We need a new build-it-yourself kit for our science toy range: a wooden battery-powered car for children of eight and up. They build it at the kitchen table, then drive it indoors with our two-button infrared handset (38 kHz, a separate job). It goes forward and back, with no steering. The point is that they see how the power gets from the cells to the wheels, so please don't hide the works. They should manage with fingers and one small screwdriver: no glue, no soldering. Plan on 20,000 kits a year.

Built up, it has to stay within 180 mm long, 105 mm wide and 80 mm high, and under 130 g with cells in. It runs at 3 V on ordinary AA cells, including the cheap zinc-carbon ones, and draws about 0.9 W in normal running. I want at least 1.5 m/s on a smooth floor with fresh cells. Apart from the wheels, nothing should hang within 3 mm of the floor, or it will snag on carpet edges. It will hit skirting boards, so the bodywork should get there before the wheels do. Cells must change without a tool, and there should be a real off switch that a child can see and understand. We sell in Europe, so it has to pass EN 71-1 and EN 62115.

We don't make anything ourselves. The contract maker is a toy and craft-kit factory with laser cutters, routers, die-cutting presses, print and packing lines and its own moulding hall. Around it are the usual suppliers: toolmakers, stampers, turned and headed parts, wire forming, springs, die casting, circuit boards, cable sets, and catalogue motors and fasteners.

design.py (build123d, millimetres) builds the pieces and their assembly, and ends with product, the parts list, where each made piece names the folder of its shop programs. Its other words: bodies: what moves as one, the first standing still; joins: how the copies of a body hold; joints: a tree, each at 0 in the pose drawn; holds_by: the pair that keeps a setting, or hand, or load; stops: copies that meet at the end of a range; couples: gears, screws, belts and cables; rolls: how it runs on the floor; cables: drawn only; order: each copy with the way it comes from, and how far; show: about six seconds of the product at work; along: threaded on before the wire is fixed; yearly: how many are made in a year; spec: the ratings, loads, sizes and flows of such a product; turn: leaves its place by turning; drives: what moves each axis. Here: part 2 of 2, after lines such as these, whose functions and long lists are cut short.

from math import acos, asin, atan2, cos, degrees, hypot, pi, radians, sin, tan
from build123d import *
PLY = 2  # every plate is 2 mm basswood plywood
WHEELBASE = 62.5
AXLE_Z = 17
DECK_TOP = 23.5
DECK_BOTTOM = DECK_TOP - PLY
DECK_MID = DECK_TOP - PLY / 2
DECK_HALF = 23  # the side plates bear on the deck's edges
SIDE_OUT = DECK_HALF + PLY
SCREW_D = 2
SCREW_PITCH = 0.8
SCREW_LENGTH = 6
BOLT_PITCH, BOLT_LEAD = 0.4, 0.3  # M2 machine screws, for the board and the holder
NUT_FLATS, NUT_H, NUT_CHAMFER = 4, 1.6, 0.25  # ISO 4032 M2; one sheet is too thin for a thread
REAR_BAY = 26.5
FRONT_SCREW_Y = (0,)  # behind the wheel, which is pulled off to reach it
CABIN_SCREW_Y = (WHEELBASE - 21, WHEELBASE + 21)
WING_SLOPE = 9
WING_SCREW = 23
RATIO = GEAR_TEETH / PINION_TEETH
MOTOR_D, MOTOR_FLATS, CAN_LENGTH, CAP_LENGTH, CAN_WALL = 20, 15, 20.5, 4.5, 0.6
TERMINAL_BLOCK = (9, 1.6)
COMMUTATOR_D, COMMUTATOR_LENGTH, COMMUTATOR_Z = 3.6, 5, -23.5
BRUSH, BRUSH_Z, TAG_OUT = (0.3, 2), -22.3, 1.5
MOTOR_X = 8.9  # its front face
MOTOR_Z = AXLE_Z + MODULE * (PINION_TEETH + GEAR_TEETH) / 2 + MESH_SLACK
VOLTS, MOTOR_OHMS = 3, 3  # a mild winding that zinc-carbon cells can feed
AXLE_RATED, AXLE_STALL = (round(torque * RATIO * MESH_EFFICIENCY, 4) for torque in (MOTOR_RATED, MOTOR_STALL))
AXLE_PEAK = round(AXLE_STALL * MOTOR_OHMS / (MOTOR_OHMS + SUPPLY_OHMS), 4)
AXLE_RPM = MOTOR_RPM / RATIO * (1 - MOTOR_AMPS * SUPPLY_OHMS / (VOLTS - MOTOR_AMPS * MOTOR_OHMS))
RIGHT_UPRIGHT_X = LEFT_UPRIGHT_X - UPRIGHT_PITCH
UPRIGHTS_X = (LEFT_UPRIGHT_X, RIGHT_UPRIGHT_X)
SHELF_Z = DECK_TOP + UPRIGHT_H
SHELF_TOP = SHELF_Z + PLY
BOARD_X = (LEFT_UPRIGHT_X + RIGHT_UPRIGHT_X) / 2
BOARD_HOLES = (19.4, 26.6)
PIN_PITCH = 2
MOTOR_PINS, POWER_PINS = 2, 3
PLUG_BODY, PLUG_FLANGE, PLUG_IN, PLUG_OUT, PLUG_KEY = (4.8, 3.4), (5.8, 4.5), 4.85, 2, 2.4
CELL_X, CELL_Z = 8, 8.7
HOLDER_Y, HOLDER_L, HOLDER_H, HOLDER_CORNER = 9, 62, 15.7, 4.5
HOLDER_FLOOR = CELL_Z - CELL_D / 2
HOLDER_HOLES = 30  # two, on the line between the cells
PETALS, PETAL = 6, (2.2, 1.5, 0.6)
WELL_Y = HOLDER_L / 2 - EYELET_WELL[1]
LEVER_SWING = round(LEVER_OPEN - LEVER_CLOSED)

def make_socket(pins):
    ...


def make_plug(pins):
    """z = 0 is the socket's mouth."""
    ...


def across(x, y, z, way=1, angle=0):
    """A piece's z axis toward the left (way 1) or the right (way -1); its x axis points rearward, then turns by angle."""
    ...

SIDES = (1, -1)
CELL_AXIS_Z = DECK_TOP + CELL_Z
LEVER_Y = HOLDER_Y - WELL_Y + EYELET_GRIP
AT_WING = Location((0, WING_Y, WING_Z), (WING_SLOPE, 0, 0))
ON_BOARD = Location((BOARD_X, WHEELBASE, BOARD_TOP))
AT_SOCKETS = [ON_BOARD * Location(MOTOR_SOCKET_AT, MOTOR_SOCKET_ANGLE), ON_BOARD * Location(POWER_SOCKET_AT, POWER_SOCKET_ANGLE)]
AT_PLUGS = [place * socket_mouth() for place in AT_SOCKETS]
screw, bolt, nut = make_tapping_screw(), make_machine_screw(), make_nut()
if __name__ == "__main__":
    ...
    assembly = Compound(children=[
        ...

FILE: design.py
        AT_SOCKETS[0] * make_socket(MOTOR_PINS),  # Motor socket-1
        AT_SOCKETS[1] * make_socket(POWER_PINS),  # Power socket-1
        AT_PLUGS[0] * make_plug(MOTOR_PINS),  # Motor plug-1
        AT_PLUGS[1] * make_plug(POWER_PINS),  # Power plug-1
        *[Location((x, WHEELBASE, DECK_BOTTOM), (180, 0, 0)) * screw for x in UPRIGHTS_X],  # Tapping screw
        *[Location((x, WHEELBASE, SHELF_TOP)) * screw for x in UPRIGHTS_X],  # Tapping screw
        *[across(s * SIDE_OUT, y, DECK_MID, s) * screw for s in SIDES for y in FRONT_SCREW_Y + CABIN_SCREW_Y],  # Tapping screw
        *[AT_WING * Pos(s * (DECK_HALF + PLY / 2), WING_SCREW, PLY) * screw for s in SIDES],  # Tapping screw
        *[ON_BOARD * place * bolt for place in GridLocations(*BOARD_HOLES, 2, 2)],  # Machine screw
        *[Pos(0, HOLDER_Y, DECK_TOP + HOLDER_FLOOR) * place * bolt for place in GridLocations(0, HOLDER_HOLES, 1, 2)],  # Machine screw
        *[Pos(BOARD_X, WHEELBASE, SHELF_Z - NUT_H) * place * nut for place in GridLocations(*BOARD_HOLES, 2, 2)],  # Nut
        *[Pos(0, HOLDER_Y, DECK_BOTTOM - NUT_H) * place * nut for place in GridLocations(0, HOLDER_HOLES, 1, 2)],  # Nut
    ])


def copies(name, *numbers):
    return [f"{name}-{n}" for n in numbers]


def plywood(folder):
    return {"folder": folder, "material": "plywood", "finish": "#efe5d2 plywood"}


def bought_screw(name, pitch):
    return {"bought": name, "material": "steel", "finish": "nickel",
            "threads": [{"male": True, "d": SCREW_D, "pitch": pitch, "from": [0, 0, 0], "to": [0, 0, -SCREW_LENGTH]}]}


MOTOR = "DC motor, 130 frame 25 x 20 x 15, shaft 2 mm over its knurl, 3 V 8000 rpm, 0.3 A running, 1 A stalled"
HOLDER = "battery holder 2 x AA with knife switch 3 V 2 A, contact springs 8 mm free, and leads"
MOTOR_STATOR = ["Motor can-1", "Motor cap-1", *copies("Motor magnet", 1, 2), *copies("Motor brush", 1, 2)]
MOTOR_ARMATURE = ["Motor rotor-1", *copies("Motor coil", 1, 2, 3), "Motor commutator-1"]
UP, DOWN, LEFT, RIGHT, REAR, FRONT = [0, 0, 1], [0, 0, -1], [1, 0, 0], [-1, 0, 0], [0, 1, 0], [0, -1, 0]
OFF_WING = [0, -sin(radians(WING_SLOPE)), cos(radians(WING_SLOPE))]

# Ways of the leads, (point, heading). The power pair runs between the right upright and the cabin side, and its slack loops behind the motor.
POWER_LEAD_D, MOTOR_LEAD_D = 1.4, 1
WIRE_X = (RIGHT_UPRIGHT_X - PLY / 2 - DECK_HALF) / 2
MOTOR_MOUTH, POWER_MOUTH = (place.position for place in AT_PLUGS)
EYELET_Y = HOLDER_Y + WELL_Y + PETAL[2]
RED_WAY = [((CELL_X, EYELET_Y, CELL_AXIS_Z), REAR), ((2, 47, 30), (-1, 0, -0.3)), ((-15, 47, 31), (-1, 0, 0.5)), ((WIRE_X, 53, 38), REAR),
           ((WIRE_X, 73, 38), REAR), ((-13, 80, 31), (1, 0, -0.6)), ((3, 80, 26.5), LEFT), ((12, 88, 29), (0, 1, 0.7)), ((7, 93, 43), (-0.6, 0, 1)),
           ((POWER_MOUTH.X + PIN_PITCH, 83, POWER_MOUTH.Z), FRONT), ((POWER_MOUTH.X + PIN_PITCH, POWER_MOUTH.Y, POWER_MOUTH.Z), FRONT)]  # the outer pins
BLACK_WAY = [((-CELL_X, EYELET_Y, CELL_AXIS_Z), REAR), ((-14, 45, 29.5), (-1, 0, -0.3)), ((WIRE_X, 53, 29), (0, 1, 0.2)),
             ((WIRE_X, 73, 35), REAR), ((-13, 82, 30), (1, 0.1, -0.5)), ((2, 82, 27), LEFT), ((9.5, 88, 30), (0, 1, 0.7)), ((5, 92, 42.5), (-0.6, 0, 1)),
             ((POWER_MOUTH.X - PIN_PITCH, 83, POWER_MOUTH.Z), FRONT), ((POWER_MOUTH.X - PIN_PITCH, POWER_MOUTH.Y, POWER_MOUTH.Z), FRONT)]


def motor_way(side):
    """From the plug along the right cabin side, round the shelf's rear edge and forward to a brush tag."""
    (x, y, z), tag_x = MOTOR_MOUTH + (0, side * PIN_PITCH / 2, 0), MOTOR_X + BRUSH_Z
    tag_y, tag_z = WHEELBASE + side * (COMMUTATOR_D + BRUSH[0]) / 2, MOTOR_Z + MOTOR_FLATS / 2 + TERMINAL_BLOCK[1] + TAG_OUT - MOTOR_LEAD_D / 2
    way = [((x, y, z), RIGHT), ((x - PLUG_OUT, y, z), RIGHT), ((WIRE_X, y + 3.5, z + 1 - side), (0, 1, 0.4)), ((-19, 79, 57 - side), (0.4, 1, 0)),
           ((-14 - side, 87, 50), DOWN), ((-9 - side, 78, tag_z), (0.5, -1, 0))]
    return way + [((tag_x + 8 - side, tag_y + 6, tag_z), FRONT), ((tag_x + BRUSH[1] / 2, tag_y, tag_z), RIGHT)]


def lead(d, finish, way):
    return {"d": d, "finish": finish, "through": [["frame", list(point), list(heading)] for point, heading in way]}


product = {
    "name": "Plywood buggy kit",
    "yearly": 20000,
    "pieces": {
        "Chassis": plywood("chassis"),
        "Front side": plywood("front_side"),
        "Cabin side": plywood("cabin_side"),
        "Upright": plywood("upright"),
        "Cradle": plywood("cradle"),
        "Shelf": plywood("shelf"),
        "Wing": plywood("wing"),
        "Axle": {"folder": "axle", "material": "steel C45", "finish": "nickel"},
        "Axle bush": {"folder": "axle_bush", "material": "HDPE", "finish": "white plastic"},
        "Wheel": {"folder": "wheel", "material": "PP", "finish": "black plastic"},
        "Axle gear": {"folder": "axle_gear", "material": "PA6", "finish": "#ff7f0e plastic"},
        "Pinion": {"folder": "pinion", "material": "acetal (POM)", "finish": "white plastic"},
        "Board": {"folder": "board", "material": "FR4", "finish": "#5a2468 plastic"},
        "Motor can": {"bought": MOTOR, "material": "steel", "finish": "#8f9395 steel", "grams": 6.3},
        "Motor cap": {"bought": MOTOR, "material": "PA6", "finish": "#ff7f0e plastic", "grams": 1.1},
        "Motor magnet": {"bought": MOTOR, "material": "ferrite", "finish": "dark grey paint", "grams": 1.8},
        "Motor brush": {"bought": MOTOR, "material": "phosphor bronze", "finish": "brass", "grams": 0.05},
        "Motor rotor": {"bought": MOTOR, "material": "steel", "finish": "steel", "grams": 4.5},
        "Motor coil": {"bought": MOTOR, "material": "copper", "finish": "copper", "grams": 0.4},
        "Motor commutator": {"bought": MOTOR, "material": "copper", "finish": "copper", "grams": 0.2},
        "Holder tray": {"bought": HOLDER, "material": "PP", "finish": "black plastic", "grams": 6},
        "Holder eyelet": {"bought": HOLDER, "material": "brass", "finish": "brass", "grams": 0.4},
        "Holder spring": {"bought": HOLDER, "material": "spring steel", "finish": "nickel", "grams": 0.1},
        "Switch lever": {"bought": HOLDER, "material": "steel", "finish": "nickel", "grams": 0.8},
        "Cell": {"bought": "CELL AA", "finish": "#d8261c paint", "grams": 15},
        "Infrared sensor": {"bought": "infrared receiver module TSOP38238, 38 kHz, 2 to 5.5 V", "material": "epoxy", "finish": "black plastic", "grams": 0.3},
        "Motor socket": {"bought": "PH 2.0 socket S2B-PH-SM4-TB, 2 pins, side entry, surface mount with two hold-down tabs, 2 A", "material": "PA6",
                         "finish": "#e6d9bd plastic", "grams": 0.3},
        "Power socket": {"bought": "PH 2.0 socket S3B-PH-SM4-TB, 3 pins, side entry, surface mount with two hold-down tabs, 2 A", "material": "PA6",
                         "finish": "#e6d9bd plastic", "grams": 0.4},
        "Motor plug": {"bought": "PH 2.0 plug PHR-2, 2 pins, keyed, 2 A", "material": "PA6", "finish": "white plastic", "grams": 0.1},
        "Power plug": {"bought": "PH 2.0 plug PHR-3, 3 pins, keyed, 2 A", "material": "PA6", "finish": "white plastic", "grams": 0.1},
        "Tapping screw": bought_screw("flange-head tapping screw PWA 2 x 6, cross recess PH0", -SCREW_PITCH),
        "Machine screw": bought_screw("flange-head machine screw PWM M2 x 6, cross recess PH0, with nylon locking patch", BOLT_PITCH),
        "Nut": {"bought": "ISO4032 M2"},
    },
    "bodies": {
        "frame": ["Chassis-1"],
        "front wheels": ["Axle-1", *copies("Wheel", 1, 2)],
        "rear wheels": ["Axle-2", *copies("Wheel", 3, 4), "Axle gear-1"],
        "armature": [*MOTOR_ARMATURE, "Pinion-1"],
        "lever": ["Switch lever-1"],
    },
    "joins": [
        *[[f"Wheel-{n}", f"Axle-{(n + 1) // 2}", "press"] for n in (1, 2, 3, 4)],
        *[[f"Axle bush-{n}", side, "press"] for n, side in enumerate(copies("Front side", 1, 2) + copies("Cabin side", 1, 2), 1)],
        ["Axle gear-1", "Axle-2", "press"],
        ["Pinion-1", "Motor rotor-1", "press"],
        *[[part, "Board-1", "solder"] for part in ("Infrared sensor-1", "Motor socket-1", "Power socket-1")],
        ["Holder spring-1", "Holder eyelet-1", "press"],
        ["Holder spring-2", "Holder eyelet-4", "press"],
        ["Motor plug-1", "Motor socket-1", "press"],
        ["Power plug-1", "Power socket-1", "press"],
        *[[name, "Holder tray-1", "snap"] for name in copies("Cell", 1, 2)],
    ],
    "joints": [
        {"name": "rear axle", "type": "hinge", "on": "frame", "moves": "rear wheels", "at": [0, WHEELBASE, AXLE_Z], "axis": LEFT},
        {"name": "front axle", "type": "hinge", "on": "frame", "moves": "front wheels", "at": [0, 0, AXLE_Z], "axis": LEFT},
        {"name": "motor", "type": "hinge", "on": "frame", "moves": "armature", "at": [MOTOR_X, WHEELBASE, MOTOR_Z], "axis": LEFT},
        {"name": "switch", "type": "hinge", "on": "frame", "moves": "lever", "at": [-CELL_X, LEVER_Y, CELL_AXIS_Z], "axis": FRONT,
         "range": [0, LEVER_SWING], "holds_by": ["Switch lever-1", "Holder eyelet-2"]},
    ],
    "stops": [{"joint": "switch", "at": 0, "between": ["Switch lever-1", "Holder eyelet-1"]},
              {"joint": "switch", "at": LEVER_SWING, "between": ["Switch lever-1", "Holder tray-1"]}],
    "couples": [{"follows": "motor", "drive": "rear axle", "ratio": -RATIO, "between": ["Pinion-1", "Axle gear-1"]}],
    "drives": [{"joint": "rear axle", "by": ["Motor can-1", "Motor rotor-1"], "rated": AXLE_RATED, "peak": AXLE_PEAK,
                "speed": round(6 * AXLE_RPM), "brake": False}],
    "rolls": {"along": FRONT, "wheels": [["front axle", "Wheel-1"], ["front axle", "Wheel-2"], ["rear axle", "Wheel-3"], ["rear axle", "Wheel-4"]], "driven_by": "rear axle"},
    # Motor rail: 3 V from two AA cells in series; 0.3 A running, 0.7 A stalled (0.85 A on alkaline cells), and 1.1 A for a moment on reversal.
    # The knife switch is the link between the cells, and cuts all power.
    # Holder -> red and black leads (26 AWG, 2 A) -> power socket -> resettable fuse (1.1 A hold, against shorts) -> polarity guard -> motor rail.
    # Motor rail -> transistor bridge (4 A; its tracks 1.5 A) -> motor socket -> white pair (28 AWG, 1.4 A) -> the motor's brush tags.
    # Logic rail: 3.3 V, 5 mA, stepped up from the motor rail -> infrared sensor, and the decoder, which works the bridge's four gates.
    # The decoder starts softly, brakes by shorting the motor, and cuts a run after 10 s, which guards a jammed one. There is no holding brake or encoder.
    # The cells' plug has three pins, the middle one unused. It is too wide for the motor's socket, so cells can't be plugged in past the fuse.
    "cables": [
        lead(POWER_LEAD_D, "red plastic", RED_WAY),
        lead(POWER_LEAD_D, "black plastic", BLACK_WAY),
        lead(MOTOR_LEAD_D, "white plastic", motor_way(1)),
        lead(MOTOR_LEAD_D, "#cfe2f3 plastic", motor_way(-1)),
    ],
    "order": [
        {"put": ["Chassis-1"]},
        {"put": ["Upright-2"], "from": UP, "travel": 10},
        {"put": ["Tapping screw-2"], "from": DOWN, "travel": 10},
        {"put": ["Cradle-1"], "from": UP, "travel": 30},
        # The pinion is pressed on with the shaft's far end standing on the bench
        {"group": "drive", "steps": [
            {"put": MOTOR_STATOR + MOTOR_ARMATURE},
            {"put": ["Upright-1"], "from": LEFT, "travel": 15},
            {"put": ["Pinion-1"], "from": LEFT, "travel": 10}]},
        # The rear boss enters the cradle, and the upright's tabs run to the ends of their slots
        {"put": ["@drive"], "from": LEFT, "travel": 60},
        {"put": ["Tapping screw-1"], "from": DOWN, "travel": 10},
        {"group": "receiver", "steps": [
            {"put": ["Board-1"]},
            {"put": ["Infrared sensor-1", "Motor socket-1", "Power socket-1"], "from": UP, "travel": 10},
            {"put": ["Shelf-1"], "from": DOWN, "travel": 10},
            {"put": copies("Machine screw", 1, 2, 3, 4), "from": UP, "travel": 15},
            {"put": copies("Nut", 1, 2, 3, 4), "from": DOWN, "travel": 10}]},
        {"put": ["@receiver"], "from": UP, "travel": 15},
        {"put": copies("Tapping screw", 3, 4), "from": UP, "travel": 15},
        {"put": ["Holder tray-1", *copies("Holder eyelet", 1, 2, 3, 4), *copies("Holder spring", 1, 2), "Switch lever-1"], "from": UP, "travel": 40},
        {"put": copies("Machine screw", 5, 6), "from": UP, "travel": 40},
        {"put": copies("Nut", 5, 6), "from": DOWN, "travel": 10},
        {"put": ["Motor plug-1"], "from": RIGHT, "travel": 10},
        {"put": ["Power plug-1"], "from": REAR, "travel": 10},
        # A cabin side hooks in behind the side step, turned far enough to pass the rear bumper's end, and swings home
        {"put": ["Cabin side-1"], "turn": {"at": [SIDE_OUT, WHEELBASE - REAR_BAY, 0], "axis": UP, "angle": -25}, "from": [1, 1, 0], "travel": 30},
        {"put": ["Front side-1"], "from": LEFT, "travel": 30},
        {"put": copies("Tapping screw", 5, 6, 7), "from": LEFT, "travel": 20},
        {"put": ["Cabin side-2"], "turn": {"at": [-SIDE_OUT, WHEELBASE - REAR_BAY, 0], "axis": UP, "angle": 25}, "from": [-1, 1, 0], "travel": 30},
        {"put": ["Front side-2"], "from": RIGHT, "travel": 30},
        {"put": copies("Tapping screw", 8, 9, 10), "from": RIGHT, "travel": 20},
        # The gear is pressed against its shoulder with the axle standing on the bench; no press force goes through plywood
        {"group": "geared axle", "steps": [
            {"put": ["Axle-2"]},
            {"put": ["Axle gear-1"], "from": LEFT, "travel": 30}]},
        {"put": ["@geared axle"], "from": DOWN, "travel": 25},
        # Each bush is pinched into its plate, with a finger behind the hole
        {"put": ["Axle bush-3"], "from": LEFT, "travel": 22},
        {"put": ["Axle bush-4"], "from": RIGHT, "travel": 22},
        {"put": ["Axle-1"], "from": DOWN, "travel": 10},
        {"put": ["Axle bush-1"], "from": LEFT, "travel": 22},
        {"put": ["Axle bush-2"], "from": RIGHT, "travel": 22},
        # Each wheel is pressed against the axle's far end, or against the wheel that is already there; either stands on the kit's 8 mm block, clear of the bumpers
        {"put": copies("Wheel", 1, 3), "from": LEFT, "travel": 20},
        {"put": copies("Wheel", 2, 4), "from": RIGHT, "travel": 20},
        {"put": ["Wing-1"], "from": OFF_WING, "travel": 15},
        {"put": copies("Tapping screw", 11, 12), "from": OFF_WING, "travel": 10},
        {"put": ["Cell-1"], "path": [[-0.7, 0, 0.3], [0, 0, 40]]},
        {"put": ["Cell-2"], "path": [[0.7, 0, 0.3], [0, 0, 40]]},
    ],
    "show": [{"move": {"switch": 90}, "seconds": 0.7}, {"move": {"switch": 0}, "seconds": 0.7}, {"light": True, "seconds": 0.4},
             {"move": {"rear axle": 540}, "seconds": 2.2}, {"move": {"rear axle": 0}, "seconds": 2.2}],
    # The load is the most that the motor can put on the rear axle, at a full 3 V.
    "spec": {"grams": 105, "volts": VOLTS, "watts": 0.9, "loads": [{"joint": "rear axle", "newton_metres": AXLE_STALL}]},
}
